# ATV voltage regulator rectifier

**Who needs it**
- Makers and dealers of 250 to 300 cc all-terrain vehicles. The unit turns the flywheel generator's three-phase current into direct current and keeps the 12 V battery charged.
- It is never repaired, only replaced whole.

**Targets**
- Volume: 30,000 a year.
- Mean battery voltage: 14.0 to 15.0 V.
- Charging current: at least 15 A continuous, in the riding air stream at -30 to 50 °C.
- Drain with the engine stopped: at most 2 mA at 12.6 V.
- Body: within 105 x 70 x 36 mm, leads excluded. Mass with leads: at most 300 g.
- Electronics survive mud, wading, hose washing and frame shake.
- A 50 N tug on any lead pulls nothing out.
- The stator connector releases with at most 20 N of thumb force.

**What it fits**
- Generator: up to 80 V open, about 20 A shorted.
- Frame: flat face, two M6 bolts with 18 mm washers, 72 mm apart, give or take 4 mm.
- Harness connectors: up to 150 mm from the body.
- Stator side: unsealed three-way half with a latch loop. It takes ISO 8092 male tabs, 6.3 x 0.8 mm, set in a T.
- Battery side: sealed two-way 090 series half, with a skirt 14.2 mm inside and 15.4 mm outside. It takes male tabs 2.3 x 0.6 mm, 7 mm apart. This connector hangs on a frame blade 10 x 1.2 mm.

**Cost and making**
- Factory cost aim: 12 US dollars.
- We make vehicle electrics and assemble at benches. Our toolmaker builds tools with no more than two slides.
- No unit may need individual setting.

---

**Where the heat comes from**

At any moment the 15 A asked for passes two diodes, about 1.8 V together, so rectifying costs 15 x 1.8 = 27 W. When the battery is full, the generator still turns and its energy has to be blocked or turned back.

A series regulator blocks it. That runs cooler, but its switches face the full 80 V and their gates cannot work from the minus line. A shunt regulator shorts each winding through a thyristor. The winding limits the current to about 20 A, and all three thyristors share the minus line, so one small transistor can fire them. With a 12 dollar aim I take the shunt and accept its heat, which I estimate at 37 W at full shunt. That figure sizes the body.

The sensing is a 12 V Zener in series with 330 and 1,100 ohm. The transistor opens at 0.65 V across the 330 ohm, so the ripple peaks at 12 + 0.65 + 0.65 x 1100/330 = 14.8 V. I expect a mean near 14.5 V. At rest the chain draws (12.6 - 12)/1430 = 0.4 mA. Fixed resistors mean that nobody sets a unit.

**Getting 37 W out of a sealed box**

The bridge is three diode pairs, and three thyristors do the shunting, all in insulated TO-220F cases. Soldered flat on top of the board they would be easy to place, but the heat would have to cross 1.6 mm of FR4. Under a case of 10.2 x 15.8 mm that is about 33 K/W, or 300 K at the 9 W of a diode pair. So the power parts hang under the board with their backs on the casting and their legs bent up into it. A 0.3 mm bed of filled epoxy at 2 W/mK adds about 0.9 K/W, or 8 K.

Two posts cast in the pocket set that bed. They stand 4.9 mm high and the cases are 4.6 mm thick, so two M3 x 8 screws pull the board down and leave 0.3 mm for adhesive. The posts fit between the rows: the rows are 18 mm apart, which leaves 7.8 mm between cases for a post 7.5 mm across at its foot, fillet included.

The tapped holes are drilled 9 mm deep, while post and floor together measure only 8.9 mm. A stud on the air side under each post keeps the hole closed.

Two power parts, leg side to leg side, take 42 mm, and three rows take 46.2 mm. With room for the wires' seal along one wall, that sets the pocket at 45 x 54.2 mm at the rim and 43.5 x 52.7 mm at the floor.

The open side faces the frame and the fins face the air. Four long fins run the whole 91 mm, 20.5 mm deep at the ends and 9 mm under the pocket, with two short ones between them under the floor. The air side has roughly 0.019 m² of surface. I want the casting below 85 °C in 50 °C air, so 37 W over 35 K asks for about 55 W/m²K. Moving air can give that; still air cannot.

**Casting or extrusion**

An extruded bar would give the fins, but the pocket would then be milled out, some 45 cm³ of chips per unit. At 30,000 a year I cast it under pressure in A380, with no slides. It parts 20.5 mm above the fin tips. The outside drafts at least 1.5 degrees and the cored side at least 2.2. Fins shrink from 2.6 mm at the root to 1.5 mm at the tip. Four bosses on the ribs take the ejector pins. Only the two screw holes are machined.

The bolt slots are cored too. At their narrow end they measure 14.9 x 7.5 mm. With the bolts at 68 mm, the washer's edge still clears the fillet at the foot of the pocket by 0.2 mm.

**Keeping water out where five wires leave**

A lid with a gasket would still need five sealed wire exits, and the board would shake inside it. I fill the pocket with epoxy instead. It stops 1.5 mm below the mounting face and covers the tallest chip part by 8.4 mm.

An EPDM grommet in a notch dams the liquid resin and later cushions the wires. Its holes are 2.4 mm for 2.8 mm wire. The cured resin grips the wires and takes their pull. Vents in the board over each power part's ear let air out as the resin rises.

**Two plugs for two different harness halves**

The tabs are catalogue brass crimp terminals from reels, because tooling our own would gain nothing. Both plugs are PA6 mouldings.

The stator plug is a T with a straight-pull tool. Each tab's tang lifts a moulded lance by 0.8 mm, and the lance springs in behind it. The latch arm is 19.5 mm from root to hook and 2.2 mm thick at the root. The hook is 1.5 mm high and the arm can swing it in by 1.9 mm. With the root section taken all along and dry nylon at 2.8 GPa, that needs at most 16 N at the hook.

The battery plug carries more: two silicone wire seals, a ring seal for the harness skirt, a hood for the harness latch and a pocket for the frame blade. A pawl in each bore drops into the tab's eye. Its narrow collar needs two side cores, which is all the toolmaker allows.

**Assembly**

1. Crimp the wires with their seals, click the tabs into the plugs and fit the ring seal. Thread sleeves and grommet over the free ends.
2. Solder the six power parts to the board in a flat jig, then solder in the wires.
3. Meter adhesive onto the floor. Lower the board while the grommet slides into its notch, drive the screws and cure.
4. Pour the resin under vacuum and cure it. Run each unit on a three-phase source.

**Check against the brief**

- Voltage 14.0 to 15.0 V: to be tested over temperature. I estimate that the tolerances use nearly the whole band. A 5 % Zener alone would shift the mean by 0.6 V, so a tolerance sum must fix a closer grade first.
- 15 A continuous, -30 to 50 °C: to be tested in the air stream. The diodes carry a mean of 5 A each against a 15 A rating.
- Drain: 0.4 mA by sum, perhaps 0.9 mA in the cold; to be tested.
- Body: met, 91 x 60.2 x 32 mm over the grommet.
- Mass: met, about 250 g with leads.
- Water and shake: to be tested on potted units.
- 50 N tug: to be tested. I estimate 70 N for the battery pawl; the stator lances have still to be calculated.
- Latch release within 20 N: about 16 N by sum; to be tested, since cold stiffens nylon.
- Bolts at 72 ± 4 mm: met, each needs 2 mm either way and its slot gives (14.9 - 6)/2 = 4.45 mm.
- Reach of 150 mm: met, with at least 170 mm of lead outside the body.
- Harness and frame fits: tab sizes and the battery tabs' 7 mm spacing met. The 15.4 mm skirt enters a bore of at least 15.6 mm, and its 14.2 mm inside squeezes the ring seal. The stator tabs' spacing, latching and the blade fit are to be tried on vehicle parts.
- Slides: met, two on the battery plug, one on the grommet.
- No individual setting: met.
- 12 dollars: not costed. The shunt circuit, the near-net casting and the catalogue tabs serve it.
- Volume: the processes suit 30,000 a year.

Some weak spots remain. At part load one thyristor may take most of the shunting, an estimated 12 W and 65 K over the casting, which is why the casting must stay below 85 °C. Even then 85 + 65 = 150 °C is the thyristor's limit, with no margin. Long idling in still air is the bad case. Both stay open: before release the heat at idle must be worked out, and larger fins or a thyristor with less thermal resistance chosen to win a margin. A reversed battery drives a heavy current through the diodes until the vehicle's fuse clears, so their surge rating must be confirmed. The stator connector is unsealed because its harness half is. Loose wires lie near one board screw and must be held aside while it is driven.

design.py (build123d, millimetres) builds the pieces and their assembly, and ends with product, the parts list, where each made piece names the folder of its shop programs. Its other words: bodies: what moves as one, the first standing still; joins: how the copies of a body hold; order: each copy with the way it comes from, and how far; show: about six seconds of the product at work; stands: false if it is held, hung or bolted down; mounted: what a wall, door or bench holds; set: formed after fitting; along: threaded on before the wire is fixed; part_of: the larger machine; in_place: wound, tied or threaded where it sits; limbs: a latch, tab or flap that bends as part of its piece; yearly: how many are made in a year; spec: the ratings, loads, sizes and flows of such a product; tools: tool points with their payload.

FILE: design.py
from collections import namedtuple
from itertools import pairwise
from math import hypot, isclose, radians, tan

from build123d import *


# Housing; heights count from the fin tips
LENGTH, WIDTH, HEIGHT = 91, 58, 32
PARTING_Z, DECK_Z, HUMP_Z = 20.5, 23, 9
FLOOR_Z = 13
DRAFT, CORE_DRAFT, ROOT_R, TIP_R = 1.5, 2.2, 0.8, 0.5
FIN_Y, FIN_ROOT, FIN_CORNER, FIN_FILLET = 17, 2.6, 5, 0.6
RIB_T, RIB_CORNER = 1.5, 3
POCKET_L, POCKET_W, HUMP_L = 45, 54.2, 47.8
LUG_W, SLOT_PITCH, SLOT_L, SLOT_W = 12.4, 72, 15.8, 8.4  # slots for M6 frame bolts with ISO 7093 washers
BOSS_PITCH, BOSS_D, BOSS_CHAMFER = 61, 7.6, 0.4
SHORT_FIN_L, SHORT_FIN_ROOT, SHORT_FIN_PITCH, SHORT_FIN_Z = 37, 1.9, 11.4, 1
STUDS, STUD_Z = {(0, -9): 6.4, (0, 0): 6.4, (-2, 9): 7.6}, 2  # places and diameters
SCREWS, SCREW_D, SCREW_L, HEAD_D, HEAD_H = list(STUDS)[::2], 3, 8, 5.6, 2.4  # ISO 7045 M3 x 8 in posts over the outer studs
POST_D, POST_DRAFT, TAP_DRILL, DRILL_DEPTH, TAP_DEPTH, SCREW_HOLE_D = 6, 3, 2.5, 9, 7.5, 3.4

# Grommet, board and resin
NOTCH_W, NOTCH_Z, GROMMET_Z, GROMMET_R, GROMMET_EDGE_R = 33.4, 21, 31.8, 2, 0.8
WALL_SQUEEZE, WEB_SQUEEZE, LEAD_IN, LIP_CHAMFER = 0.1, 0.2, 0.6, 2
OUTSIDE_Y, INSIDE_Y = -31.2, -23.6
OUTER_FLANGE, INNER_FLANGE = (39.5, 13.5), (37.5, 19.4)  # width, and height of the lower edge
BOARD_L, BOARD_W, BOARD_T, BOARD_R, VENT_D, PAD_T = 43, 48, 1.6, 1.5, 3, 0.3
RESIN_Z = 30.5

# Power parts in fully insulated TO-220F: for each phase a diode pair and a thyristor lie on the floor, with their legs bent up into the board
CASE_L, CASE_W, CASE_T, EAR_L, EAR_T, EAR_HOLE_D, EAR_HOLE_X = 9.2, 10.2, 4.6, 6.6, 2.6, 3.2, 15.8  # x counts from the upright legs
LEG_W, LEG_T, LEG_PITCH, LEG_REACH, LEG_Z, LEG_R, LEG_HOLE_D = 0.9, 0.6, 2.54, 3.2, 2.9, 1, 1.45
ROWS, LEG_X, CASE_Z = {"U": 18, "V": 0, "W": -18}, 2, FLOOR_Z + PAD_T
THYRISTORS, DIODE_PAIRS = ([Pos(0, y) * Rot(0, 0, angle) * Pos(LEG_X, 0) for y in ROWS.values()] for angle in (0, 180))
VENTS = [place * Pos(EAR_HOLE_X, 0) for place in THYRISTORS + DIODE_PAIRS]  # they let the air out as the resin rises
BOARD_Z = CASE_Z + CASE_T
BOARD_TOP = BOARD_Z + BOARD_T

# Chip parts on top of the board, and the room (wide, long, high) that they take in the resin
GATE_X, CLAMP_X, SENSE_X, SENSE_Y = 6.5, -6.5, -9.5, 19
PART_ROOMS = [
    ((5, 5, 1.2), [(GATE_X, y - LEG_PITCH / 2) for y in ROWS.values()]),  # gate resistors
    ((5, 2.8, 2.6), [(CLAMP_X, ROWS[phase] + LEG_PITCH) for phase in "VW"]),  # output capacitor and surge clamp
    ((11, 7, 2.6), [(SENSE_X, SENSE_Y)]),  # sensing and trigger
]

# Wires of 2 mm2, in their order across the grommet, and their holes in the board
WIRE_D, WIRE_PITCH, WIRE_Z, WIRE_GRIP_D = 2.8, 5, 23.5, 2.4
WIRE_HOLES = {"U": (-17.5, 9), "PLUS": (-8, -9), "V": (17.5, 9), "MINUS": (11.5, -9), "W": (17.5, -9)}
CONDUCTOR_D, WIRE_HOLE_D, OUTWARD = 2, 2.3, (0, -1, 0)
TAIL_L, BARE_L, CREST_Z = 1, 1, 25.5  # bare ends stand out of the board on both sides, and the wires arch over it

# Tabs, bought on reels and drawn as crimped: x across, y up from the spine's underside, z from the wire end
# Wings and tang are single strip; the front is folded double to the thickness t
Tab = namedtuple("Tab", "strip t spine grip_d crimp_z crank body_z body shoulder blade length seat face")
STATOR_TAB = Tab(strip=0.4, t=0.8, spine=2, grip_d=2.5, crimp_z=4, crank=0, body_z=8, body=7.8, shoulder=16.5,
                 blade=6.3, length=27, seat=0.5, face=18.5)  # ISO 8092 tab 6.3 x 0.8
BATTERY_TAB = Tab(strip=0.3, t=0.6, spine=2, grip_d=3.4, crimp_z=5, crank=1.7, body_z=12.8, body=5.2, shoulder=27,
                  blade=2.3, length=37.5, seat=5.8, face=35.5)  # 090 series tab 2.3 x 0.6
GRIP_L, STRIP_Z, CRIMP_L, LOBE_D, LOBE_LAP = 2, 2.5, 3, 0.9, 0.1  # the B-crimp presses 2 mm2 of strands to about 1.6
NOSE, BEVEL_L, BEVEL_ANGLE = 1 / 6, 1, 10  # the corners' lead-in is a share of the blade's width
TANG_W, TANG_L, TANG_H, TANG_BACK = 3, 2.5, 0.9, 0.8
WAIST_W, EYE_W, EYE_L, EYE_BACK = 3.4, 2.8, 3, 1.5

# Plugs: z from the wire end to the mouth, x toward the latch or the bracket pocket
PLUG_DRAFT, ROUND_DRAFT, PLUG_WALL, PLUG_R = 0.5, 0.6, 1.3, 0.6
SHUT_DRAFT = 3  # of edges along which the mould's halves shut on each other
PLAY, CAVITY_H, LANCE_W, LANCE_L, LANCE_T, LANCE_GAP, LANCE_PLAY = 0.1, 4.5, 3.6, 7.5, 0.9, 0.7, 0.3
STATOR_L, STATOR_STEP = 33, 16
STATOR_REAR, STATOR_SHROUD = (19.4, 10.8, 10.8, 18.4), (23.4, 14, 14.6, 21.4)  # T: over all, stem width, head depth, head width
PAIR_X, PAIR_PITCH, SINGLE_X, CORING = 4.25, 7.5, -4, (5.4, 2.6)
LATCH_X, LATCH_T, LATCH_W, LATCH_TIP, HOOK_L, HOOK_H = 14.9, 1.7, 8.5, 42.5, 3, 1.5
LATCH_ROOT, LATCH_ROOT_T = 20, 2.2
HOOK_Z = LATCH_TIP - HOOK_L
FOOT_X = LATCH_X - (HOOK_Z - STATOR_STEP) * tan(radians(PLUG_DRAFT))
LATCH_SWING = 5.5  # takes the hook 0.4 below the mate's loop; the shroud stops the arm soon after
BATTERY_L, BARREL_PITCH, BARREL_D, SEAL_BORE, BORE_L = 47.5, 7, 7.6, 6.2, 17
MOUTH_FLARE, FUNNEL_L = 0.2, 2.2
PAWL_W, PAWL_T, PAWL_SLIT, PAWL_ROOM, TOOTH_L = 2.6, 1.4, 0.6, 1, 2.4
PAWL_Y, PAWL_Z = BATTERY_TAB.t / 2 + PLAY, BATTERY_TAB.seat + BATTERY_TAB.shoulder - EYE_BACK - LANCE_PLAY
SHROUD_D, SHROUD_BORE, COLLAR_D, CONE_Z, COLLAR_Z, SHROUD_Z = 18.2, 16, 16.4, 19.5, 25.5, 30.5
CORE_D, CORE_SLOT, CORE_SLOT_PITCH, RING_Z, BEAD = 12.2, (4, 2, 11), 8, SHROUD_Z, 0.25
HOOD_W, HOOD_Y, HOOD_Z, HOOD_WALL, CATCH_L, CATCH_H, CATCH_LAND = 6.2, 11.2, 35, 1, 4.5, 1, 1
CLIP_X, CLIP_W, CLIP_Z, ROOF_Z, CLIP_END, CHEEK_SLOPE, TONGUE_W, SLIT_W = 12, 14, 3.5, 6.5, 24.5, 2, 7, 1
TONGUE_X, TONGUE_T, TONGUE_L, CLIP_SLOT, CLIP_CORING, END_WALL = 9.4, 1.5, 17, 1.6, 3.6, 2  # for a frame blade 10 x 1.2
BARB_W, BARB_H, BARB_Z, BARB_L = 3, 1.3, 8, 3  # catches in the blade's hole
RING_L, RING_D, RING_RIB_D, RING_BORE = 4, 13.4, 14.1, 11.5  # as moulded
SEAL_L, SEAL_D, SEAL_RIB_D, SEAL_Z, NECK_L, NECK_D = 5, 5.2, 6.7, 0.3, 3, 3.5

# Lie of the leads
SLEEVE_BORE, SLEEVE_WALL = 8, 0.7
STATOR_RUN = [(-25, -71, 8), (-45, -76, 6), (-66, -85, 5), (-85, -99, 5), (-100, -117, 7), (-111, -137, 10), (-121.5, -160.5, 13.5)]
BATTERY_RUN = [(-5, -52, 22), (-22, -64, 20), (-49, -88, 15), (-70, -122, 10), (-76, -148, 11), (-78.5, -171, 13)]
STATOR_PLACE = Pos(-123.5, -164, 14) * Rot(0, 0, -30) * Rot(90, 0, -21)
BATTERY_PLACE = Pos(-76.1, -186.7, 14.1) * Rot(0, 0, 10) * Rot(92, 0, -10)

STATOR_SEATS = [
    Pos(SINGLE_X + STATOR_TAB.t / 2, 0, STATOR_TAB.seat) * Rot(0, 0, 90),
    Pos(PAIR_X, (STATOR_TAB.t - PAIR_PITCH) / 2, STATOR_TAB.seat) * Rot(0, 0, 180),
    Pos(PAIR_X, (PAIR_PITCH - STATOR_TAB.t) / 2, STATOR_TAB.seat),
]
BARRELS = [Rot(0, 0, angle) * Pos(0, -BARREL_PITCH / 2) for angle in (0, 180)]
BATTERY_SEATS = [barrel * Pos(0, -BATTERY_TAB.crank - BATTERY_TAB.t / 2, BATTERY_TAB.seat) for barrel in BARRELS]
# Each wire: its free bends, its sleeve, the angles at which it lies in the sleeve's two ends, and its tab
LEADS = {
    "U": ([((-4.5, -46, 17), (0.1, -1, -0.6))], STATOR_RUN, (180, 180), STATOR_PLACE * STATOR_SEATS[0], STATOR_TAB),
    "V": ([((0.5, -50, 14), (-0.2, -1, -0.5))], STATOR_RUN, (-80, -55), STATOR_PLACE * STATOR_SEATS[1], STATOR_TAB),
    "W": ([((5.5, -50, 18), (-0.6, -1, -0.4))], STATOR_RUN, (20, 55), STATOR_PLACE * STATOR_SEATS[2], STATOR_TAB),
    "PLUS": ([((-1.5, -42, 24), (0, -1, 0))], BATTERY_RUN, (-135, -35), BATTERY_PLACE * BATTERY_SEATS[0], BATTERY_TAB),
    "MINUS": ([((4, -42, 23.5), (-0.3, -1, 0))], BATTERY_RUN, (-45, 35), BATTERY_PLACE * BATTERY_SEATS[1], BATTERY_TAB),
}
UPRIGHT, HANGING = (Align.CENTER, Align.MIN), (Align.CENTER, Align.MAX)


def up(z):
    return Plane.XY.offset(z)


def extrude_down(amount, taper, mode=Mode.ADD):
    """Extrudes the pending sketch downward with draft, keeping true planes and cones."""
    upward = extrude(amount=amount, taper=taper, mode=Mode.PRIVATE)
    mirror(upward, about=up(upward.vertices().sort_by(Axis.Z)[0].Z), mode=mode)


def lean(depth, angle):
    return depth * tan(radians(angle))


def level(edges, z):
    """The edges that lie flat at height z."""
    return ShapeList(e for e in edges if all(abs((e @ u).Z - z) < 0.001 for u in (0, 0.5, 1)))


def make_recess(size, floor_z):
    """A drafted room with rounded corners, as the die's steel leaves it."""
    with BuildPart() as recess:
        with BuildSketch(up(HEIGHT)):
            Rectangle(*size)
        extrude_down(amount=HEIGHT - floor_z, taper=CORE_DRAFT)
        fillet(recess.edges() - level(recess.edges(), HEIGHT), ROOT_R)
    return recess.part


def make_pocket():
    """Two posts on its floor carry the board at the height at which it presses the power parts into their adhesive"""
    recess, height = make_recess((POCKET_L, POCKET_W), FLOOR_Z), BOARD_Z - FLOOR_Z
    with BuildPart() as pocket:
        add(recess)
        with Locations(up(FLOOR_Z)), Locations(SCREWS):
            Cone(POST_D / 2 + lean(height, POST_DRAFT), POST_D / 2, height, align=(Align.CENTER, *UPRIGHT), mode=Mode.SUBTRACT)
        fillet(pocket.faces().sort_by(Axis.Z)[0].inner_wires().edges(), TIP_R)
    return pocket.part


def make_notch(y, depth, oversize=0):
    """The wall's opening for the grommet, outward from y."""
    with BuildPart() as notch:
        with BuildSketch(Plane.XZ.offset(-y)) as outline:
            with Locations((0, HEIGHT)):
                Trapezoid(NOTCH_W + 2 * oversize, HEIGHT - NOTCH_Z + oversize, 90 - CORE_DRAFT, rotation=180, align=UPRIGHT)
            fillet(outline.vertices().group_by(Axis.Y)[0], GROMMET_R)
        extrude(amount=depth)
    return notch.part


def make_boss(d, height):
    with BuildPart() as boss:
        Cone(d / 2, d / 2 - lean(height, CORE_DRAFT), height, align=(Align.CENTER, Align.CENTER, Align.MIN))
        chamfer(level(boss.edges(), height), BOSS_CHAMFER)
    return boss.part


def make_fin(length, root, root_z, tip_z, corner):
    with BuildPart() as fin:
        with BuildSketch(up(root_z)):
            Rectangle(length, root)
        extrude_down(amount=root_z - tip_z, taper=DRAFT)
        fillet(level(fin.edges(), tip_z).filter_by(Axis.Y), corner)
        fillet([e for side in fin.faces().sort_by(SortBy.AREA)[-2:] for e in side.edges() - level(side.edges(), root_z)], TIP_R)
    return fin.part


def make_casting():
    long_fin = make_fin(LENGTH, FIN_ROOT, PARTING_Z, 0, FIN_CORNER)
    short_fin = make_fin(SHORT_FIN_L, SHORT_FIN_ROOT, HUMP_Z, SHORT_FIN_Z, RIB_CORNER)
    spans = [(LUG_W / 2, FIN_Y - RIB_T / 2), (FIN_Y + RIB_T / 2, POCKET_W / 2)]
    bays = [(a + b, make_recess((LENGTH - HUMP_L, b - a), DECK_Z)) for a, b in spans]
    boss, studs = make_boss(BOSS_D, HEIGHT - DECK_Z), {at: make_boss(d, HUMP_Z - STUD_Z) for at, d in STUDS.items()}
    pocket, notch = make_pocket(), make_notch(0, WIDTH)
    with BuildPart() as housing:
        # Mounting side: the bays leave walls, ribs and lugs standing on the deck
        with BuildSketch(up(PARTING_Z)):
            Rectangle(LENGTH, WIDTH)
        extrude(amount=HEIGHT - PARTING_Z, taper=DRAFT)
        for pitch, bay in bays:
            with GridLocations(LENGTH, pitch, 2, 2):
                add(bay, mode=Mode.SUBTRACT)
        ends = level(housing.edges(), HEIGHT).filter_by(Axis.Y)
        fillet(ends.filter_by(lambda e: e.length < 2 * RIB_T), RIB_CORNER)
        with Locations((0, 0, DECK_Z)), GridLocations(BOSS_PITCH, 2 * FIN_Y, 2, 2):
            add(boss)
        # Air side: the pocket's hump with its studs, and the fins
        with BuildSketch(up(PARTING_Z)):
            Rectangle(HUMP_L + 2 * lean(PARTING_Z - HUMP_Z, DRAFT), WIDTH - FIN_ROOT)
        extrude_down(amount=PARTING_Z - HUMP_Z, taper=DRAFT)
        fillet(level(housing.edges(), HUMP_Z).filter_by(Axis.Y), ROOT_R)
        for pitch in (2 * FIN_Y, WIDTH - FIN_ROOT):
            with GridLocations(0, pitch, 1, 2):
                add(long_fin)
        channels = housing.faces().filter_by(lambda f: f.center().Z < PARTING_Z + 0.1 and f.bounding_box().size.Y > 2 * FIN_ROOT)
        hump_foot = level(channels.edges(), PARTING_Z).filter_by(Axis.Y).filter_by_position(Axis.X, -SLOT_PITCH / 2, SLOT_PITCH / 2)
        fillet(channels.edges().filter_by(Axis.Y, reverse=True) + hump_foot, FIN_FILLET)
        for at, stud in studs.items():
            with Locations((*at, HUMP_Z)):
                add(stud, rotation=(180, 0, 0))
        with GridLocations(0, SHORT_FIN_PITCH, 1, 2):
            add(short_fin)
        crown = housing.faces().filter_by_position(Axis.Z, HUMP_Z - 0.1, HUMP_Z + 0.1).sort_by(SortBy.AREA)[-1]
        fillet(crown.inner_wires().edges(), FIN_FILLET)
        # Pocket, bolt slots and the grommet's notch
        add(pocket, mode=Mode.SUBTRACT)
        with BuildSketch(up(HEIGHT)):
            with GridLocations(SLOT_PITCH, 0, 2, 1):
                SlotOverall(SLOT_L, SLOT_W)
        extrude_down(amount=HEIGHT - PARTING_Z, taper=CORE_DRAFT, mode=Mode.SUBTRACT)
        add(notch, mode=Mode.SUBTRACT)
    return housing.part


def make_housing():
    casting = make_casting()
    with BuildPart() as housing:
        add(casting)
        with Locations(up(BOARD_Z)), Locations(SCREWS):
            CounterBoreHole(TAP_DRILL / 2, SCREW_D / 2, TAP_DEPTH, DRILL_DEPTH)
    return housing.part


def make_grommet():
    """Drawn as moulded: the groove follows the wall's draft, and its lips are flared to pass the sill."""
    web = make_notch(INSIDE_Y - LIP_CHAMFER, INSIDE_Y - LIP_CHAMFER - OUTSIDE_Y, WEB_SQUEEZE)
    (outer_w, outer_z), (inner_w, inner_z) = OUTER_FLANGE, INNER_FLANGE
    outer = [(lean(z - PARTING_Z, DRAFT) - WIDTH / 2 + WALL_SQUEEZE, z) for z in (HEIGHT, PARTING_Z)]
    inner = [(lean(HEIGHT - z, CORE_DRAFT) - POCKET_W / 2 - WALL_SQUEEZE, z) for z in (inner_z + LEAD_IN, HEIGHT)]
    outer_y, inner_y, middle_y = outer[1][0], inner[0][0], -(WIDTH + POCKET_W) / 4
    with BuildPart() as grommet:
        for wide, low, face_y in ((outer_w, outer_z, OUTSIDE_Y), (inner_w, inner_z, INSIDE_Y)):
            with BuildSketch(Plane.XZ.offset(-middle_y)) as flange:
                with Locations((0, low)):
                    Rectangle(wide, HEIGHT - low, align=UPRIGHT)
                fillet(flange.vertices().group_by(Axis.Y)[0], GROMMET_R)
            extrude(amount=middle_y - face_y)
        with BuildSketch(Plane.YZ):
            Polygon(*outer, (outer_y, outer_z + 2 * LEAD_IN), (outer_y - LEAD_IN, outer_z), (INSIDE_Y, outer_z), (INSIDE_Y, inner_z + LIP_CHAMFER),
                    (INSIDE_Y - LIP_CHAMFER / 2, inner_z), (inner_y + LEAD_IN, inner_z), *inner, align=None)
        extrude(amount=outer_w, both=True, mode=Mode.SUBTRACT)
        add(web)
        split(bisect_by=up(GROMMET_Z), keep=Keep.BOTTOM)
        rim = grommet.faces().sort_by(Axis.Y)[0].edges()
        fillet(rim - level(rim, GROMMET_Z), GROMMET_EDGE_R)
        with BuildSketch(Plane.XZ):
            with Locations((0, WIRE_Z)), GridLocations(WIRE_PITCH, 0, len(WIRE_HOLES), 1):
                Circle(WIRE_GRIP_D / 2)
        extrude(amount=WIDTH, mode=Mode.SUBTRACT)
    return grommet.part


def make_thermal_pad():
    """A bed of heat-conducting adhesive, cured after the screws have drawn the board down onto its posts"""
    pocket = make_pocket()
    with BuildPart() as pad:
        add(pocket)
        split(bisect_by=up(CASE_Z), keep=Keep.BOTTOM)
    return pad.part


def make_power_part():
    """TO-220F on its back, with the legs bent up and cropped"""
    with BuildPart() as part:
        with BuildSketch(Plane.XZ):
            with BuildLine():
                FilletPolyline((LEG_REACH, LEG_Z), (0, LEG_Z), (0, CASE_T + BOARD_T + TAIL_L), radius=LEG_R)
            trace(line_width=LEG_T)
        leg = extrude(amount=LEG_W / 2, both=True)
        with GridLocations(0, 2 * LEG_PITCH, 1, 2):
            add(leg)
        with Locations((LEG_REACH, 0)):
            for length, thickness in ((CASE_L, CASE_T), (CASE_L + EAR_L, EAR_T)):
                Box(length, CASE_W, thickness, align=(Align.MIN, *UPRIGHT))
        with Locations((EAR_HOLE_X, 0)):
            Hole(EAR_HOLE_D / 2)
    return part.part


def make_board():
    with BuildPart() as board:
        with BuildSketch():
            RectangleRounded(BOARD_L, BOARD_W, BOARD_R)
            for places, d in ((WIRE_HOLES.values(), WIRE_HOLE_D), (SCREWS, SCREW_HOLE_D), (VENTS, VENT_D)):
                with Locations(*places):
                    Circle(d / 2, mode=Mode.SUBTRACT)
            with Locations(THYRISTORS + DIODE_PAIRS), GridLocations(0, LEG_PITCH, 1, 3):
                Circle(LEG_HOLE_D / 2, mode=Mode.SUBTRACT)
        extrude(amount=BOARD_T)
    return board.part


def make_board_screw():
    with BuildPart() as screw:
        Cylinder(HEAD_D / 2, HEAD_H, align=(Align.CENTER, *UPRIGHT))
        fillet(level(screw.edges(), HEAD_H), HEAD_H / 2)
        Cylinder(SCREW_D / 2, SCREW_L, align=(Align.CENTER, *HANGING))
    return screw.part


def buried(net):
    """Points and directions of a wire's insulation under the resin, from over the board out through the grommet."""
    foot = Vector(*WIRE_HOLES[net], BOARD_TOP + BARE_L)
    exit_x = (list(WIRE_HOLES).index(net) - len(WIRE_HOLES) // 2) * WIRE_PITCH
    way = (Vector(exit_x, INSIDE_Y, foot.Z) - foot).normalized()
    rise = CREST_Z - foot.Z
    crest = foot + (way + Vector(0, 0, 1)) * rise
    return [(foot, (0, 0, 1)), (crest, way), *[((exit_x, face_y, WIRE_Z), OUTWARD) for face_y in (INSIDE_Y, OUTSIDE_Y)]]


def lay(points):
    """A path through points with their directions: each span is straight, or two tangent arcs."""
    with BuildLine() as path:
        for (start, start_way), (end, end_way) in pairwise((Vector(at), Vector(way).normalized()) for at, way in points):
            chord = end - start
            along = chord.normalized().dot(start_way + end_way)
            if isclose(along, 2):
                Line(start, end)
                continue
            reach = chord.length / (along + hypot(along, (start_way - end_way).length))
            joint = (start + end + (start_way - end_way) * reach) / 2
            first = TangentArc(start, joint, tangent=start_way)
            TangentArc(joint, end, tangent=first % 1)
    return path.wire()


def make_lead(points):
    """A wire's insulation, and its stripped end through the board."""
    path, foot = lay(points), Plane(points[0][0])
    with BuildPart() as lead:
        with BuildSketch(foot):
            Circle(CONDUCTOR_D / 2)
        extrude(amount=-(BARE_L + BOARD_T + TAIL_L))
        with BuildSketch(foot) as section:
            Circle(WIRE_D / 2)
        add(Solid.sweep(section.sketch.face(), path))
    return lead.part


def make_potting():
    pocket, screw, power_part = make_pocket(), make_board_screw(), Pos(0, 0, CASE_Z) * make_power_part()
    contents = [make_grommet(), *[Pos(*at, BOARD_TOP) * screw for at in SCREWS], *[make_lead(buried(net)) for net in WIRE_HOLES],
                *[place * power_part for place in THYRISTORS + DIODE_PAIRS]]
    with BuildPart() as potting:
        add(pocket)
        split(bisect_by=up(RESIN_Z), keep=Keep.BOTTOM)
        split(bisect_by=up(CASE_Z), keep=Keep.TOP)
        with BuildSketch(up(BOARD_Z)):
            RectangleRounded(BOARD_L, BOARD_W, BOARD_R)
            with Locations(VENTS):
                Circle(VENT_D / 2, mode=Mode.SUBTRACT)
        extrude(amount=BOARD_T, mode=Mode.SUBTRACT)
        for (wide, long, high), places in PART_ROOMS:
            with BuildSketch(up(BOARD_TOP)):
                with Locations(places):
                    Rectangle(wide, long)
            extrude(amount=high, mode=Mode.SUBTRACT)
        add(contents, mode=Mode.SUBTRACT)
    return potting.part


def make_blade(tab):
    """The front of a tab: body, shoulders, and the blade with a lead-in on its edges and faces."""
    with BuildPart() as blade:
        with BuildSketch(Plane.XZ.offset(-tab.crank)) as outline:
            with Locations((0, tab.body_z)):
                Rectangle(tab.body, tab.shoulder - tab.body_z, align=UPRIGHT)
                Rectangle(tab.blade, tab.length - tab.body_z, align=UPRIGHT)
            chamfer(outline.vertices().group_by(Axis.Y)[-1], NOSE * tab.blade)
        extrude(amount=-tab.t)
        with BuildSketch(Plane.YZ):
            for face_y, way in ((tab.crank, 1), (tab.crank + tab.t, -1)):
                Polygon((face_y, tab.length - BEVEL_L), (face_y + way * lean(BEVEL_L, BEVEL_ANGLE), tab.length), (face_y, tab.length), align=None)
        extrude(amount=tab.blade, both=True, mode=Mode.SUBTRACT)
    return blade.part


def lobe_pitch(tab):
    return LOBE_D + 2 * tab.strip - LOBE_LAP


def make_barrels(tab):
    """The spine, the insulation grip, and the conductor barrel with both wings rolled over into the strands."""
    pitch, outer = lobe_pitch(tab), LOBE_D / 2 + tab.strip
    with BuildPart() as barrels:
        with BuildSketch():
            with Locations((0, tab.strip + tab.grip_d / 2)):
                Circle(tab.grip_d / 2 + tab.strip)
                Circle(tab.grip_d / 2, mode=Mode.SUBTRACT)
            Rectangle(tab.spine, tab.strip, align=UPRIGHT)
        extrude(amount=GRIP_L)
        Box(tab.spine, tab.strip, tab.crimp_z, align=(*UPRIGHT, Align.MIN))
        with BuildSketch(up(tab.crimp_z)):
            for radius, mode in ((outer, Mode.ADD), (LOBE_D / 2, Mode.SUBTRACT)):
                with Locations((0, outer)):
                    Rectangle(pitch, radius, align=HANGING, mode=mode)
                    with GridLocations(pitch, 0, 2, 1):
                        Circle(radius, mode=mode)
        extrude(amount=CRIMP_L)
    return barrels.part


def make_stator_tab():
    """A raised tang with a square end locks behind the plug's lance."""
    tab, ends = STATOR_TAB, [make_barrels(STATOR_TAB), make_blade(STATOR_TAB)]
    start, root = tab.crimp_z + CRIMP_L, tab.shoulder - TANG_BACK
    with BuildPart() as terminal:
        with Locations((0, 0, start)):
            Box(WAIST_W, tab.t, tab.body_z - start, align=(*UPRIGHT, Align.MIN))
        add(ends)
        with Locations((0, tab.t, root)):
            Box(TANG_W, tab.strip, TANG_L, align=(*HANGING, Align.MAX), mode=Mode.SUBTRACT)
        with BuildSketch(Plane.YZ):
            Polygon((tab.strip, root), (tab.strip + TANG_H, root - TANG_L), (tab.t + TANG_H, root - TANG_L), (tab.t, root), align=None)
        extrude(amount=TANG_W / 2, both=True)
    return terminal.part


def make_battery_tab():
    """A crank of 45 degrees brings the blade onto the wire's axis; the plug's pawl locks in the eye."""
    tab, ends = BATTERY_TAB, [make_barrels(BATTERY_TAB), make_blade(BATTERY_TAB)]
    low, high, start = tab.t / 2, tab.t / 2 + tab.crank, tab.crimp_z + CRIMP_L
    flat = (tab.body_z - start - tab.crank) / 2
    with BuildPart() as terminal:
        with BuildSketch(Plane.YZ):
            with BuildLine():
                FilletPolyline((low, start), (low, start + flat), (high, tab.body_z - flat), (high, tab.body_z), radius=1.5 * tab.t)
            trace(line_width=tab.t)
        extrude(amount=WAIST_W / 2, both=True)
        add(ends)
        with Locations((0, high, tab.shoulder - EYE_BACK)):
            Box(EYE_W, tab.t, EYE_L, align=(Align.CENTER, *HANGING), mode=Mode.SUBTRACT)
    return terminal.part


def make_pin(wide, low, high, tip_z, root_z, sides=PLUG_DRAFT, under=PLUG_DRAFT):
    """A drafted core pin, sized at its tip: so wide in x, and from low to high in y. Its sides and underside may lean further."""
    depth = abs(tip_z - root_z)
    with BuildPart() as pin:
        for z, run in ((tip_z, 0), (root_z, depth)):
            with BuildSketch(up(z)):
                with Locations((0, low - lean(run, under))):
                    Rectangle(wide + 2 * lean(run, sides), high - low + lean(run, under) + lean(run, PLUG_DRAFT), align=UPRIGHT)
        loft(ruled=True)
    return pin.part


def lance_top():
    """Root and tip (y, z) of the upper face of the lance that springs in behind a stator tab's tang."""
    tip_z = STATOR_TAB.shoulder - TANG_BACK - TANG_L - LANCE_PLAY
    return (CAVITY_H - LANCE_GAP, tip_z - LANCE_L), (STATOR_TAB.t + PLAY + LANCE_T, tip_z)


def make_stator_window():
    """What is cored from the mouth: the blade's slot and the room that the lance bends into."""
    tab, (root, tip) = STATOR_TAB, lance_top()
    face_z = tab.face - tab.seat
    pin = make_pin(LANCE_W + PLAY, PLAY, CAVITY_H + 2 * PLAY, root[1], face_z, sides=SHUT_DRAFT, under=SHUT_DRAFT)
    with BuildPart() as window:
        add(pin)
        with BuildSketch(Plane.YZ):
            Polygon((-1, root[1]), root, tip, (-1, tip[1]), align=None)
        extrude(amount=tab.body, both=True, mode=Mode.SUBTRACT)
        with BuildSketch(up(face_z)):
            with Locations((0, tab.t / 2)):
                Rectangle(tab.blade + 2 * (PLAY + lean(face_z - tab.shoulder, PLUG_DRAFT)), tab.t + 4 * PLAY)
        extrude_down(amount=face_z - tab.shoulder, taper=PLUG_DRAFT)
    return window.part


def make_stator_cavity():
    """What is cored from the rear: the tab's room, less its lance, which widens from its root as the window does."""
    tab, ((root_y, root_z), (tip_y, tip_z)) = STATOR_TAB, lance_top()
    depth = tab.seat + tab.shoulder
    slope = lean(depth, PLUG_DRAFT)
    wedge = make_pin(LANCE_W - 2 * lean(root_z, SHUT_DRAFT), 0, 2 * CAVITY_H, 0, depth, sides=SHUT_DRAFT)
    with BuildPart() as lance:
        with BuildSketch(Plane.YZ):
            Polygon((root_y - LANCE_T, root_z), (root_y - LANCE_T, root_z - 1.8), (CAVITY_H + 1, root_z - 2.4), (CAVITY_H + 1, root_z),
                    (root_y, root_z), (tip_y, tip_z), (tip_y - LANCE_T, tip_z), align=None)
        extrude(amount=LANCE_W, both=True)
        add(wedge, mode=Mode.INTERSECT)
    with BuildPart() as cavity:
        with BuildSketch(up(-tab.seat)):
            with Locations((0, (CAVITY_H - PLAY) / 2)):
                RectangleRounded(tab.body + 2 * (PLAY + slope), CAVITY_H + PLAY + 2 * slope, 3 * PLAY)
        extrude(amount=depth, taper=PLUG_DRAFT)
        add(lance.part, mode=Mode.SUBTRACT)
    return cavity.part


def tee(sizes, inset=0):
    """The stator plug's section: a stem for one tab and a head for two."""
    overall, stem_w, head_depth, head_w = (size - 2 * inset for size in sizes)
    with BuildSketch() as section:
        Rectangle(overall, stem_w)
        with Locations(((overall - head_depth) / 2, 0)):
            Rectangle(head_depth, head_w)
        fillet(section.vertices(), PLUG_R)
    return section.sketch


def make_stator_mouth():
    """The room that the vehicle's three-way 250 series housing enters."""
    section, window = tee(STATOR_SHROUD, PLUG_WALL), make_stator_window()
    with BuildPart() as mouth:
        with BuildSketch(up(STATOR_L)):
            add(section)
        extrude_down(amount=STATOR_L - STATOR_TAB.face, taper=PLUG_DRAFT)
        with Locations(STATOR_SEATS):
            add(window)
    return mouth.part


def make_latch():
    """A tapered arm on a foot, so that it can bend inward over shroud and mate; its outer face draws toward the rear."""
    wall_x, barb = (STATOR_SHROUD[0] - PLUG_WALL) / 2, LATCH_X + HOOK_H
    with BuildPart() as latch:
        with BuildSketch(Plane.XZ):
            Polygon((wall_x, STATOR_STEP), (FOOT_X, STATOR_STEP), (LATCH_X, HOOK_Z), (barb, HOOK_Z), (barb, HOOK_Z + PLUG_R), (LATCH_X, LATCH_TIP),
                    (LATCH_X - LATCH_T, LATCH_TIP), (FOOT_X - LATCH_ROOT_T, LATCH_ROOT), (wall_x, LATCH_ROOT), align=None)
        extrude(amount=LATCH_W, both=True)
        with BuildSketch(up(STATOR_STEP)):
            Rectangle(4 * barb, LATCH_W)
        extrude(amount=LATCH_TIP - STATOR_STEP, taper=SHUT_DRAFT, mode=Mode.INTERSECT)
    return latch.part


def make_stator_plug():
    rear, shroud = tee(STATOR_REAR), tee(STATOR_SHROUD)
    mouth, cavity, latch = make_stator_mouth(), make_stator_cavity(), make_latch()
    with BuildPart() as plug:
        with BuildSketch(up(STATOR_STEP)):
            add(rear)
        extrude_down(amount=STATOR_STEP, taper=PLUG_DRAFT)
        with BuildSketch(up(STATOR_STEP)):
            add(shroud)
        extrude(amount=STATOR_L - STATOR_STEP, taper=PLUG_DRAFT)
        add(mouth, mode=Mode.SUBTRACT)
        with Locations(STATOR_SEATS):
            add(cavity, mode=Mode.SUBTRACT)
        # Coring under each tab leaves two rails for its shoulders
        with BuildSketch(*[Plane(seat).offset(-STATOR_TAB.seat) for seat in STATOR_SEATS]):
            with Locations((0, PLAY)):
                Rectangle(*CORING, align=HANGING)
        extrude(amount=STATOR_STEP, taper=PLUG_DRAFT, mode=Mode.SUBTRACT)
        add(latch)
    return plug.part


def make_battery_mouth():
    """The room that the vehicle's sealed two-way 090 series housing enters, round the core, whose bead keeps the ring seal on."""
    face, back = BATTERY_TAB.face, PAWL_Y + PAWL_T
    bore, core, keyway_y = SHROUD_BORE / 2, CORE_D / 2, HOOD_Y - CATCH_H - HOOD_WALL
    slope, ring_end = lean(face - RING_Z, PLUG_DRAFT), RING_Z + RING_L
    # One pin forms the pawl's catching face, its tapered back, and the room that it bends into
    window = [make_pin(PAWL_W + 2 * PLAY, -PAWL_Y, back, PAWL_Z, face, sides=SHUT_DRAFT, under=SHUT_DRAFT),
              make_pin(PAWL_W + 2 * (PAWL_SLIT + PLAY), back, back + PAWL_ROOM, PAWL_Z - LANCE_L, face, under=SHUT_DRAFT)]
    # A blade through the pocket's end wall forms the barb's catching face
    blade = make_pin(BARB_W, TONGUE_X, TONGUE_X + CLIP_SLOT, BARB_Z, SHROUD_Z, sides=SHUT_DRAFT)
    with BuildPart() as mouth:
        with BuildSketch(Plane.XZ):
            Polygon((0, face), (core - BEAD, face), (core - slope + BEAD, ring_end + 2 * BEAD), (core - slope + BEAD, ring_end + BEAD),
                    (core - slope, ring_end), (core, RING_Z + 2 * BEAD), (core + BEAD, RING_Z),
                    (bore - lean(BATTERY_L - RING_Z, ROUND_DRAFT), RING_Z), (bore, BATTERY_L), (0, BATTERY_L), align=None)
        revolve(axis=Axis.Z)
        with BuildSketch(up(face)):
            with GridLocations(CORE_SLOT_PITCH, 0, 2, 1):
                SlotOverall(*CORE_SLOT[:2], rotation=90)
        extrude_down(amount=CORE_SLOT[2], taper=PLUG_DRAFT)
        # The mate's key runs in a blind groove under the hood, so that it fits one way only
        with BuildSketch(up(BATTERY_L)):
            with Locations((0, keyway_y)):
                Rectangle(HOOD_W / 2, keyway_y - core, align=HANGING)
        extrude_down(amount=BATTERY_L - HOOD_Z - HOOD_WALL, taper=PLUG_DRAFT)
        with Locations(BARRELS):
            add(window)
        add(blade, rotation=(0, 0, -90))
    return mouth.part


def make_battery_cavity():
    """Seal bore, funnel, and the slot that guides the tab's body; two slits free the pawl, whose tooth drops into the tab's eye."""
    tab, bore = BATTERY_TAB, SEAL_BORE / 2
    slot = make_pin(tab.body + 2 * PLAY, -PAWL_Y, PAWL_Y, tab.seat + tab.shoulder, BORE_L)
    channel, slit = (make_pin(wide, -PAWL_Y - PAWL_SLIT, PAWL_Y + PAWL_T + 2 * PLAY, PAWL_Z + PAWL_SLIT, BORE_L)
                     for wide in (PAWL_W + 2 * PAWL_SLIT, PAWL_SLIT))
    with BuildPart() as cavity:
        add([slot, channel])
        with BuildSketch(Plane.YZ):
            Polygon((bore, BORE_L), (bore, PAWL_Z), (-PAWL_Y, PAWL_Z), (-PAWL_Y, PAWL_Z - PLUG_R), (PAWL_Y, PAWL_Z - TOOTH_L),
                    (PAWL_Y + lean(PAWL_Z - BORE_L, PLUG_DRAFT), BORE_L), align=None)
        extrude(amount=PAWL_W / 2, both=True, mode=Mode.SUBTRACT)
        with GridLocations(PAWL_W + PAWL_SLIT, 0, 2, 1):
            add(slit)
        with BuildSketch(Plane.YZ):
            Polygon((0, 0), (bore + MOUTH_FLARE, 0), (bore, 2 * MOUTH_FLARE), (bore - lean(BORE_L, PLUG_DRAFT), BORE_L),
                    (PAWL_Y, BORE_L + FUNNEL_L), (0, BORE_L + FUNNEL_L), align=None)
        revolve(axis=Axis.Z)
    return cavity.part


def make_battery_rear():
    """What opens to the battery plug's rear: the tabs' cavities, and the pocket for a frame blade with a sprung tongue in its floor."""
    cavity = make_battery_cavity()
    with BuildPart() as rear:
        add(BARRELS[0] * cavity)
        mirror(about=Plane.XZ)
        with BuildSketch():
            for floor_x, depth in ((TONGUE_X, CLIP_SLOT), (TONGUE_X - TONGUE_T - CLIP_CORING, CLIP_CORING)):
                with Locations((floor_x + depth / 2, 0)):
                    Rectangle(depth, CLIP_W - 2 * PLUG_WALL)
        extrude(amount=CLIP_END - END_WALL, taper=PLUG_DRAFT)
        with BuildSketch():
            with Locations((TONGUE_X - TONGUE_T / 2, 0)), GridLocations(0, TONGUE_W + SLIT_W, 1, 2):
                Rectangle(2 * TONGUE_T, SLIT_W + 2 * lean(CLIP_Z + TONGUE_L, PLUG_DRAFT))
        extrude(amount=CLIP_Z + TONGUE_L, taper=PLUG_DRAFT)
        with BuildSketch(Plane.XZ):
            Polygon((TONGUE_X, BARB_Z - BARB_L), (TONGUE_X + BARB_H, BARB_Z - PLUG_R), (TONGUE_X + BARB_H, BARB_Z), (TONGUE_X, BARB_Z), align=None)
        extrude(amount=BARB_W / 2, both=True, mode=Mode.SUBTRACT)
    return rear.part


def make_battery_plug():
    mouth, rear = make_battery_mouth(), make_battery_rear()
    collar, shroud, track_y = COLLAR_D / 2, SHROUD_D / 2, HOOD_Y - CATCH_H
    with BuildPart() as plug:
        # The pocket's roof stops short between sloping cheeks, so that a finger can press the tongue's end
        with BuildSketch(up(CLIP_END)):
            RectangleRounded(CLIP_X, CLIP_W, PLUG_R, align=(Align.MIN, Align.CENTER))
        extrude_down(amount=CLIP_END - CLIP_Z, taper=PLUG_DRAFT)
        with Locations((TONGUE_X + CLIP_SLOT / 2, 0)):
            Box(CLIP_X, CLIP_W - 2 * PLUG_WALL, ROOF_Z, align=(Align.MIN, *UPRIGHT), mode=Mode.SUBTRACT)
        with BuildSketch(Plane.XZ):
            Polygon((CLIP_X - CHEEK_SLOPE, CLIP_Z), (CLIP_X, CLIP_Z), (CLIP_X, ROOF_Z), align=None)
        extrude(amount=CLIP_W, both=True, mode=Mode.SUBTRACT)
        with Locations(BARRELS):
            Cone(BARREL_D / 2, BARREL_D / 2 + lean(COLLAR_Z, ROUND_DRAFT), COLLAR_Z, align=(Align.CENTER, *UPRIGHT))
        with BuildSketch(Plane.YZ):
            Polygon((0, CONE_Z), (collar, COLLAR_Z), (collar, SHROUD_Z - PLUG_WALL), (shroud, SHROUD_Z),
                    (shroud - lean(BATTERY_L - SHROUD_Z, ROUND_DRAFT), BATTERY_L), (0, BATTERY_L), align=None)
        revolve(axis=Axis.Z)
        # The mate's latch runs between the hood's rails, up the ramp, and drops behind the hood's end
        with BuildSketch(up(HOOD_Z)):
            RectangleRounded(HOOD_W, HOOD_Y, PLUG_R, align=UPRIGHT)
        extrude(amount=BATTERY_L - HOOD_Z, taper=PLUG_DRAFT)
        with BuildSketch(Plane.YZ):
            Polygon((HOOD_Y, HOOD_Z + CATCH_LAND), (HOOD_Y, BATTERY_L), (track_y - lean(BATTERY_L - HOOD_Z, PLUG_DRAFT), BATTERY_L),
                    (track_y, HOOD_Z + CATCH_L), align=None)
        extrude(amount=HOOD_W / 2 - HOOD_WALL, both=True, mode=Mode.SUBTRACT)
        add(mouth, mode=Mode.SUBTRACT)
        add(rear, mode=Mode.SUBTRACT)
    return plug.part


def make_ribbed(bore, root_d, rib_d, length, ribs):
    """A rubber sleeve with round sealing ribs."""
    pitch = length / ribs
    with BuildPart() as sleeve:
        with BuildSketch(Plane.XZ):
            with Locations((bore / 2, 0)):
                Rectangle((root_d - bore) / 2, length, align=Align.MIN)
            with Locations((root_d / 2, length / 2)), GridLocations(0, pitch, 1, ribs):
                Circle((rib_d - root_d) / 2)
        revolve(axis=Axis.Z)
    return sleeve.part


def make_ring_seal():
    return make_ribbed(RING_BORE, RING_D, RING_RIB_D, RING_L, 2)


def make_wire_seal():
    body = make_ribbed(WIRE_GRIP_D, SEAL_D, SEAL_RIB_D, SEAL_L, 3)
    with BuildPart() as seal:
        add(body)
        with BuildSketch(up(SEAL_L)):
            Circle(NECK_D / 2)
            Circle(WIRE_GRIP_D / 2, mode=Mode.SUBTRACT)
        extrude(amount=NECK_L)
    return seal.part


def make_sleeve(run):
    with BuildPart() as sleeve:
        with BuildLine():
            path = Spline(run)
        with BuildSketch(Plane(path @ 0, z_dir=path % 0)):
            Circle(SLEEVE_BORE / 2 + SLEEVE_WALL)
            Circle(SLEEVE_BORE / 2, mode=Mode.SUBTRACT)
        sweep()
    return sleeve.part


def make_stator_sleeve():
    return make_sleeve(STATOR_RUN)


def make_battery_sleeve():
    return make_sleeve(BATTERY_RUN)


def route(net):
    """Points and directions of a whole wire, from the board to the end of its insulation in the tab."""
    bends, run, (first, last), seat, tab = LEADS[net]
    points, path = buried(net) + bends, Spline(run)
    for u in (step / 8 for step in range(9)):
        way = path % u
        aside = Vector(0, 0, 1).cross(way).normalized() * (SLEEVE_BORE - WIRE_D - PLAY) / 2
        points.append((path @ u + aside.rotate(Axis((0, 0, 0), way), first + u * (last - first)), way))
    end = Plane(seat)
    return points + [(end.from_local_coords((0, tab.strip + tab.grip_d / 2, z)), end.z_dir) for z in (SEAL_Z - tab.seat, STRIP_Z)]


def make_wire(net):
    """A wire as it lies, with both ends stripped; the tab's barrels squeeze its insulation and strands."""
    *_, seat, tab = LEADS[net]
    lead, barrels = make_lead(route(net)), make_barrels(tab)
    with BuildPart() as strands:
        with BuildSketch(up(STRIP_Z)):
            with Locations((0, tab.strip + tab.grip_d / 2)):
                SlotOverall(CONDUCTOR_D, CONDUCTOR_D - 2 * PLAY)
        with BuildSketch(up(tab.crimp_z)) as pressed:
            with Locations((0, tab.strip + LOBE_D / 2)):
                SlotCenterToCenter(lobe_pitch(tab), LOBE_D)
        loft()
        extrude(pressed.sketch, amount=CRIMP_L)
        add(barrels, mode=Mode.SUBTRACT)
    with BuildPart() as wire:
        add(lead)
        add(seat * barrels, mode=Mode.SUBTRACT)
        add(seat * strands.part)
    return wire.part

if __name__ == "__main__":
    stator_tab, battery_tab, wire_seal, board_screw = make_stator_tab(), make_battery_tab(), make_wire_seal(), make_board_screw()
    diode_pair, thyristor = make_power_part(), make_power_part()
    assembly = Compound(children=[
        Location() * make_housing(),  # Housing-1
        Location() * make_thermal_pad(),  # Thermal pad-1
        *[Pos(0, 0, CASE_Z) * place * diode_pair for place in DIODE_PAIRS],  # Diode pair
        *[Pos(0, 0, CASE_Z) * place * thyristor for place in THYRISTORS],  # Thyristor
        Location((0, 0, BOARD_Z)) * make_board(),  # Board-1
        *[Location((*at, BOARD_TOP)) * board_screw for at in SCREWS],  # Board screw
        Location() * make_grommet(),  # Grommet-1
        Location() * make_potting(),  # Potting-1
        Location() * make_wire("U"),  # Phase wire U-1
        Location() * make_wire("V"),  # Phase wire V-1
        Location() * make_wire("W"),  # Phase wire W-1
        Location() * make_wire("PLUS"),  # Plus wire-1
        Location() * make_wire("MINUS"),  # Minus wire-1
        Location() * make_stator_sleeve(),  # Stator sleeve-1
        Location() * make_battery_sleeve(),  # Battery sleeve-1
        STATOR_PLACE * make_stator_plug(),  # Stator plug-1
        *[STATOR_PLACE * seat * stator_tab for seat in STATOR_SEATS],  # Stator tab
        BATTERY_PLACE * make_battery_plug(),  # Battery plug-1
        *[BATTERY_PLACE * seat * battery_tab for seat in BATTERY_SEATS],  # Battery tab
        *[BATTERY_PLACE * barrel * Pos(0, 0, SEAL_Z) * wire_seal for barrel in BARRELS],  # Wire seal
        BATTERY_PLACE * Pos(0, 0, RING_Z) * make_ring_seal(),  # Ring seal-1
    ])

STATOR_WAY, BATTERY_WAY = Plane(STATOR_PLACE).z_dir, Plane(BATTERY_PLACE).z_dir
LATCH_AXIS = Axis((FOOT_X - LATCH_ROOT_T / 2, 0, LATCH_ROOT), (0, -1, 0)).located(STATOR_PLACE)
# Each wire's colour and tab
WIRES = {"Phase wire U": ("black", "Stator tab-1"), "Phase wire V": ("black", "Stator tab-2"), "Phase wire W": ("black", "Stator tab-3"),
         "Plus wire": ("#b8202e", "Battery tab-1"), "Minus wire": ("#33363d", "Battery tab-2")}
POWER_PARTS = [f"{name}-{n}" for name in ("Diode pair", "Thyristor") for n in (1, 2, 3)]
product = {
    "name": "ATV voltage regulator rectifier",
    "yearly": 30000,
    "pieces": {
        "Housing": {"folder": "housing", "material": "aluminium A380", "finish": "aluminium"},
        "Thermal pad": {"folder": "thermal_pad", "material": "cast epoxy", "finish": "grey plastic"},  # toughened, alumina-filled epoxy adhesive, 2 W/mK
        "Diode pair": {"bought": "doubler rectifier diode 2 x 15 A 400 V, TO-220F", "material": "epoxy moulding compound", "finish": "black plastic", "grams": 2},
        "Thyristor": {"bought": "thyristor TN1605H-6FP 16 A 600 V, TO-220F", "material": "epoxy moulding compound", "finish": "black plastic", "grams": 2},
        "Board": {"folder": "board", "material": "FR4", "finish": "green plastic"},
        "Board screw": {"bought": f"ISO7045 M{SCREW_D}x{SCREW_L}"},
        "Grommet": {"folder": "grommet", "material": "rubber EPDM", "finish": "black rubber"},
        "Potting": {"folder": "potting", "material": "cast epoxy", "finish": "black plastic"},
        **{name: {"bought": "PVC-insulated stranded vehicle wire 2 mm2, 105 C", "material": "copper", "finish": f"{colour} plastic", "grams": 6}
           for name, (colour, _) in WIRES.items()},
        "Stator sleeve": {"bought": "soft PVC cable sleeving 8 x 0.7", "material": "PVC", "finish": "black plastic", "grams": 4},
        "Battery sleeve": {"bought": "soft PVC cable sleeving 8 x 0.7", "material": "PVC", "finish": "black plastic", "grams": 4},
        "Stator plug": {"folder": "stator_plug", "material": "PA6", "finish": "black plastic"},
        "Stator tab": {"bought": "open-barrel crimp tab 6.3 x 0.8 with tang, 1.5-2.5 mm2", "material": "brass C260", "finish": "tin", "grams": 1, "set": True},
        "Battery plug": {"folder": "battery_plug", "material": "PA6", "finish": "#d6d8a8 plastic"},
        "Battery tab": {"bought": "open-barrel crimp tab 2.3 x 0.6, 090 series, 2 mm2", "material": "brass C260", "finish": "tin", "grams": 0.7, "set": True},
        "Wire seal": {"folder": "wire_seal", "material": "silicone", "finish": "#d9603b rubber"},
        "Ring seal": {"folder": "ring_seal", "material": "silicone", "finish": "#2f5d50 rubber"},
    },
    "bodies": {"frame": ["Housing-1"]},
    "joins": [
        *[["Thermal pad-1", copy, "glue"] for copy in ("Housing-1", *POWER_PARTS)],
        *[[copy, "Board-1", "solder"] for copy in POWER_PARTS],
        *[["Potting-1", copy, "glue"] for copy in ("Housing-1", "Board-1", "Grommet-1")],
        *[[f"Stator tab-{n}", "Stator plug-1", "snap"] for n in (1, 2, 3)],
        *[[f"Battery tab-{n}", "Battery plug-1", "snap"] for n in (1, 2)],
        *[[f"Battery tab-{n}", f"Wire seal-{n}", "crimp"] for n in (1, 2)],
        *[[f"{name}-1", "Board-1", "solder"] for name in WIRES],
        *[[tab, f"{name}-1", "crimp"] for name, (_, tab) in WIRES.items()],
        ["Ring seal-1", "Battery plug-1", "press"],  # stretched onto the core, behind its bead
    ],
    "limbs": [{"name": "latch", "of": "Stator plug-1", "at": list(LATCH_AXIS.position), "axis": list(LATCH_AXIS.direction), "range": [0, LATCH_SWING],
               "box": [[FOOT_X - LATCH_ROOT_T - 0.3, -LATCH_W / 2 - 0.5, LATCH_ROOT], [LATCH_X + HOOK_H + 1, LATCH_W / 2 + 0.5, LATCH_TIP + 1]]}],
    "order": [
        {"put": ["Housing-1"]},
        {"put": ["Thermal pad-1"], "in_place": "poured"},
        # A flat jig holds the power parts against the board while they are soldered
        {"group": "power board", "steps": [{"put": ["Board-1"]}, {"put": POWER_PARTS, "from": [0, 0, -1], "travel": 10}]},
        # The leads are crimped by machine, plugged and tested first; sleeves and grommet go on over their free ends
        {"group": "wired board", "steps": [
            {"put": [f"{name}-1" for name in WIRES]},
            {"put": ["Wire seal-1", "Wire seal-2"], "from": list(BATTERY_WAY), "travel": 15},
            *[{"put": [tab], "path": [list(Plane(seat).y_dir * -3), list(Plane(seat).z_dir * 45)]}
              for (_, tab), (*_, seat, _) in zip(WIRES.values(), LEADS.values())],
            # Each tab is clicked into its plug singly
            {"put": ["Stator plug-1"], "from": list(STATOR_WAY), "travel": 30},
            {"put": ["Battery plug-1"], "from": list(BATTERY_WAY), "travel": 45},
            {"put": ["Ring seal-1"], "from": list(BATTERY_WAY), "travel": 20},
            {"put": ["Stator sleeve-1", "Battery sleeve-1"], "in_place": "threaded"},
            {"put": ["Grommet-1"], "along": "Phase wire V-1"},
            {"put": ["@power board"], "from": [0, 0, -1], "travel": 15}]},
        {"put": ["@wired board"], "from": [0, 0, 1], "travel": 30},
        {"put": ["Board screw-1", "Board screw-2"], "from": [0, 0, 1], "travel": 30},
        {"put": ["Potting-1"], "in_place": "poured"},
    ],
    "show": [{"move": {"latch": angle}, "seconds": 1.5} for angle in (LATCH_SWING, 0) * 2],
    "stands": False,
    "mounted": ["Housing-1"],
    "part_of": "all-terrain vehicle",
    "spec": {
        "volts": 14.5, "amps": 15, "ka": 0.2, "watts_lost": 37, "cooling": "fins in the vehicle's air stream", "grams": 250,
        "mates": [["Housing-1", f"holes {SLOT_PITCH}"], ["Stator tab-1", "tab 6.3 x 0.8"], ["Battery tab-1", "tab 2.3 x 0.6"]],
        "swap": {"pull": [0, 0, -1], "grip": "Housing-1", "release": "latch", "live": False, "tools": True},  # both plugs' catches and two M6 bolts
    },
}
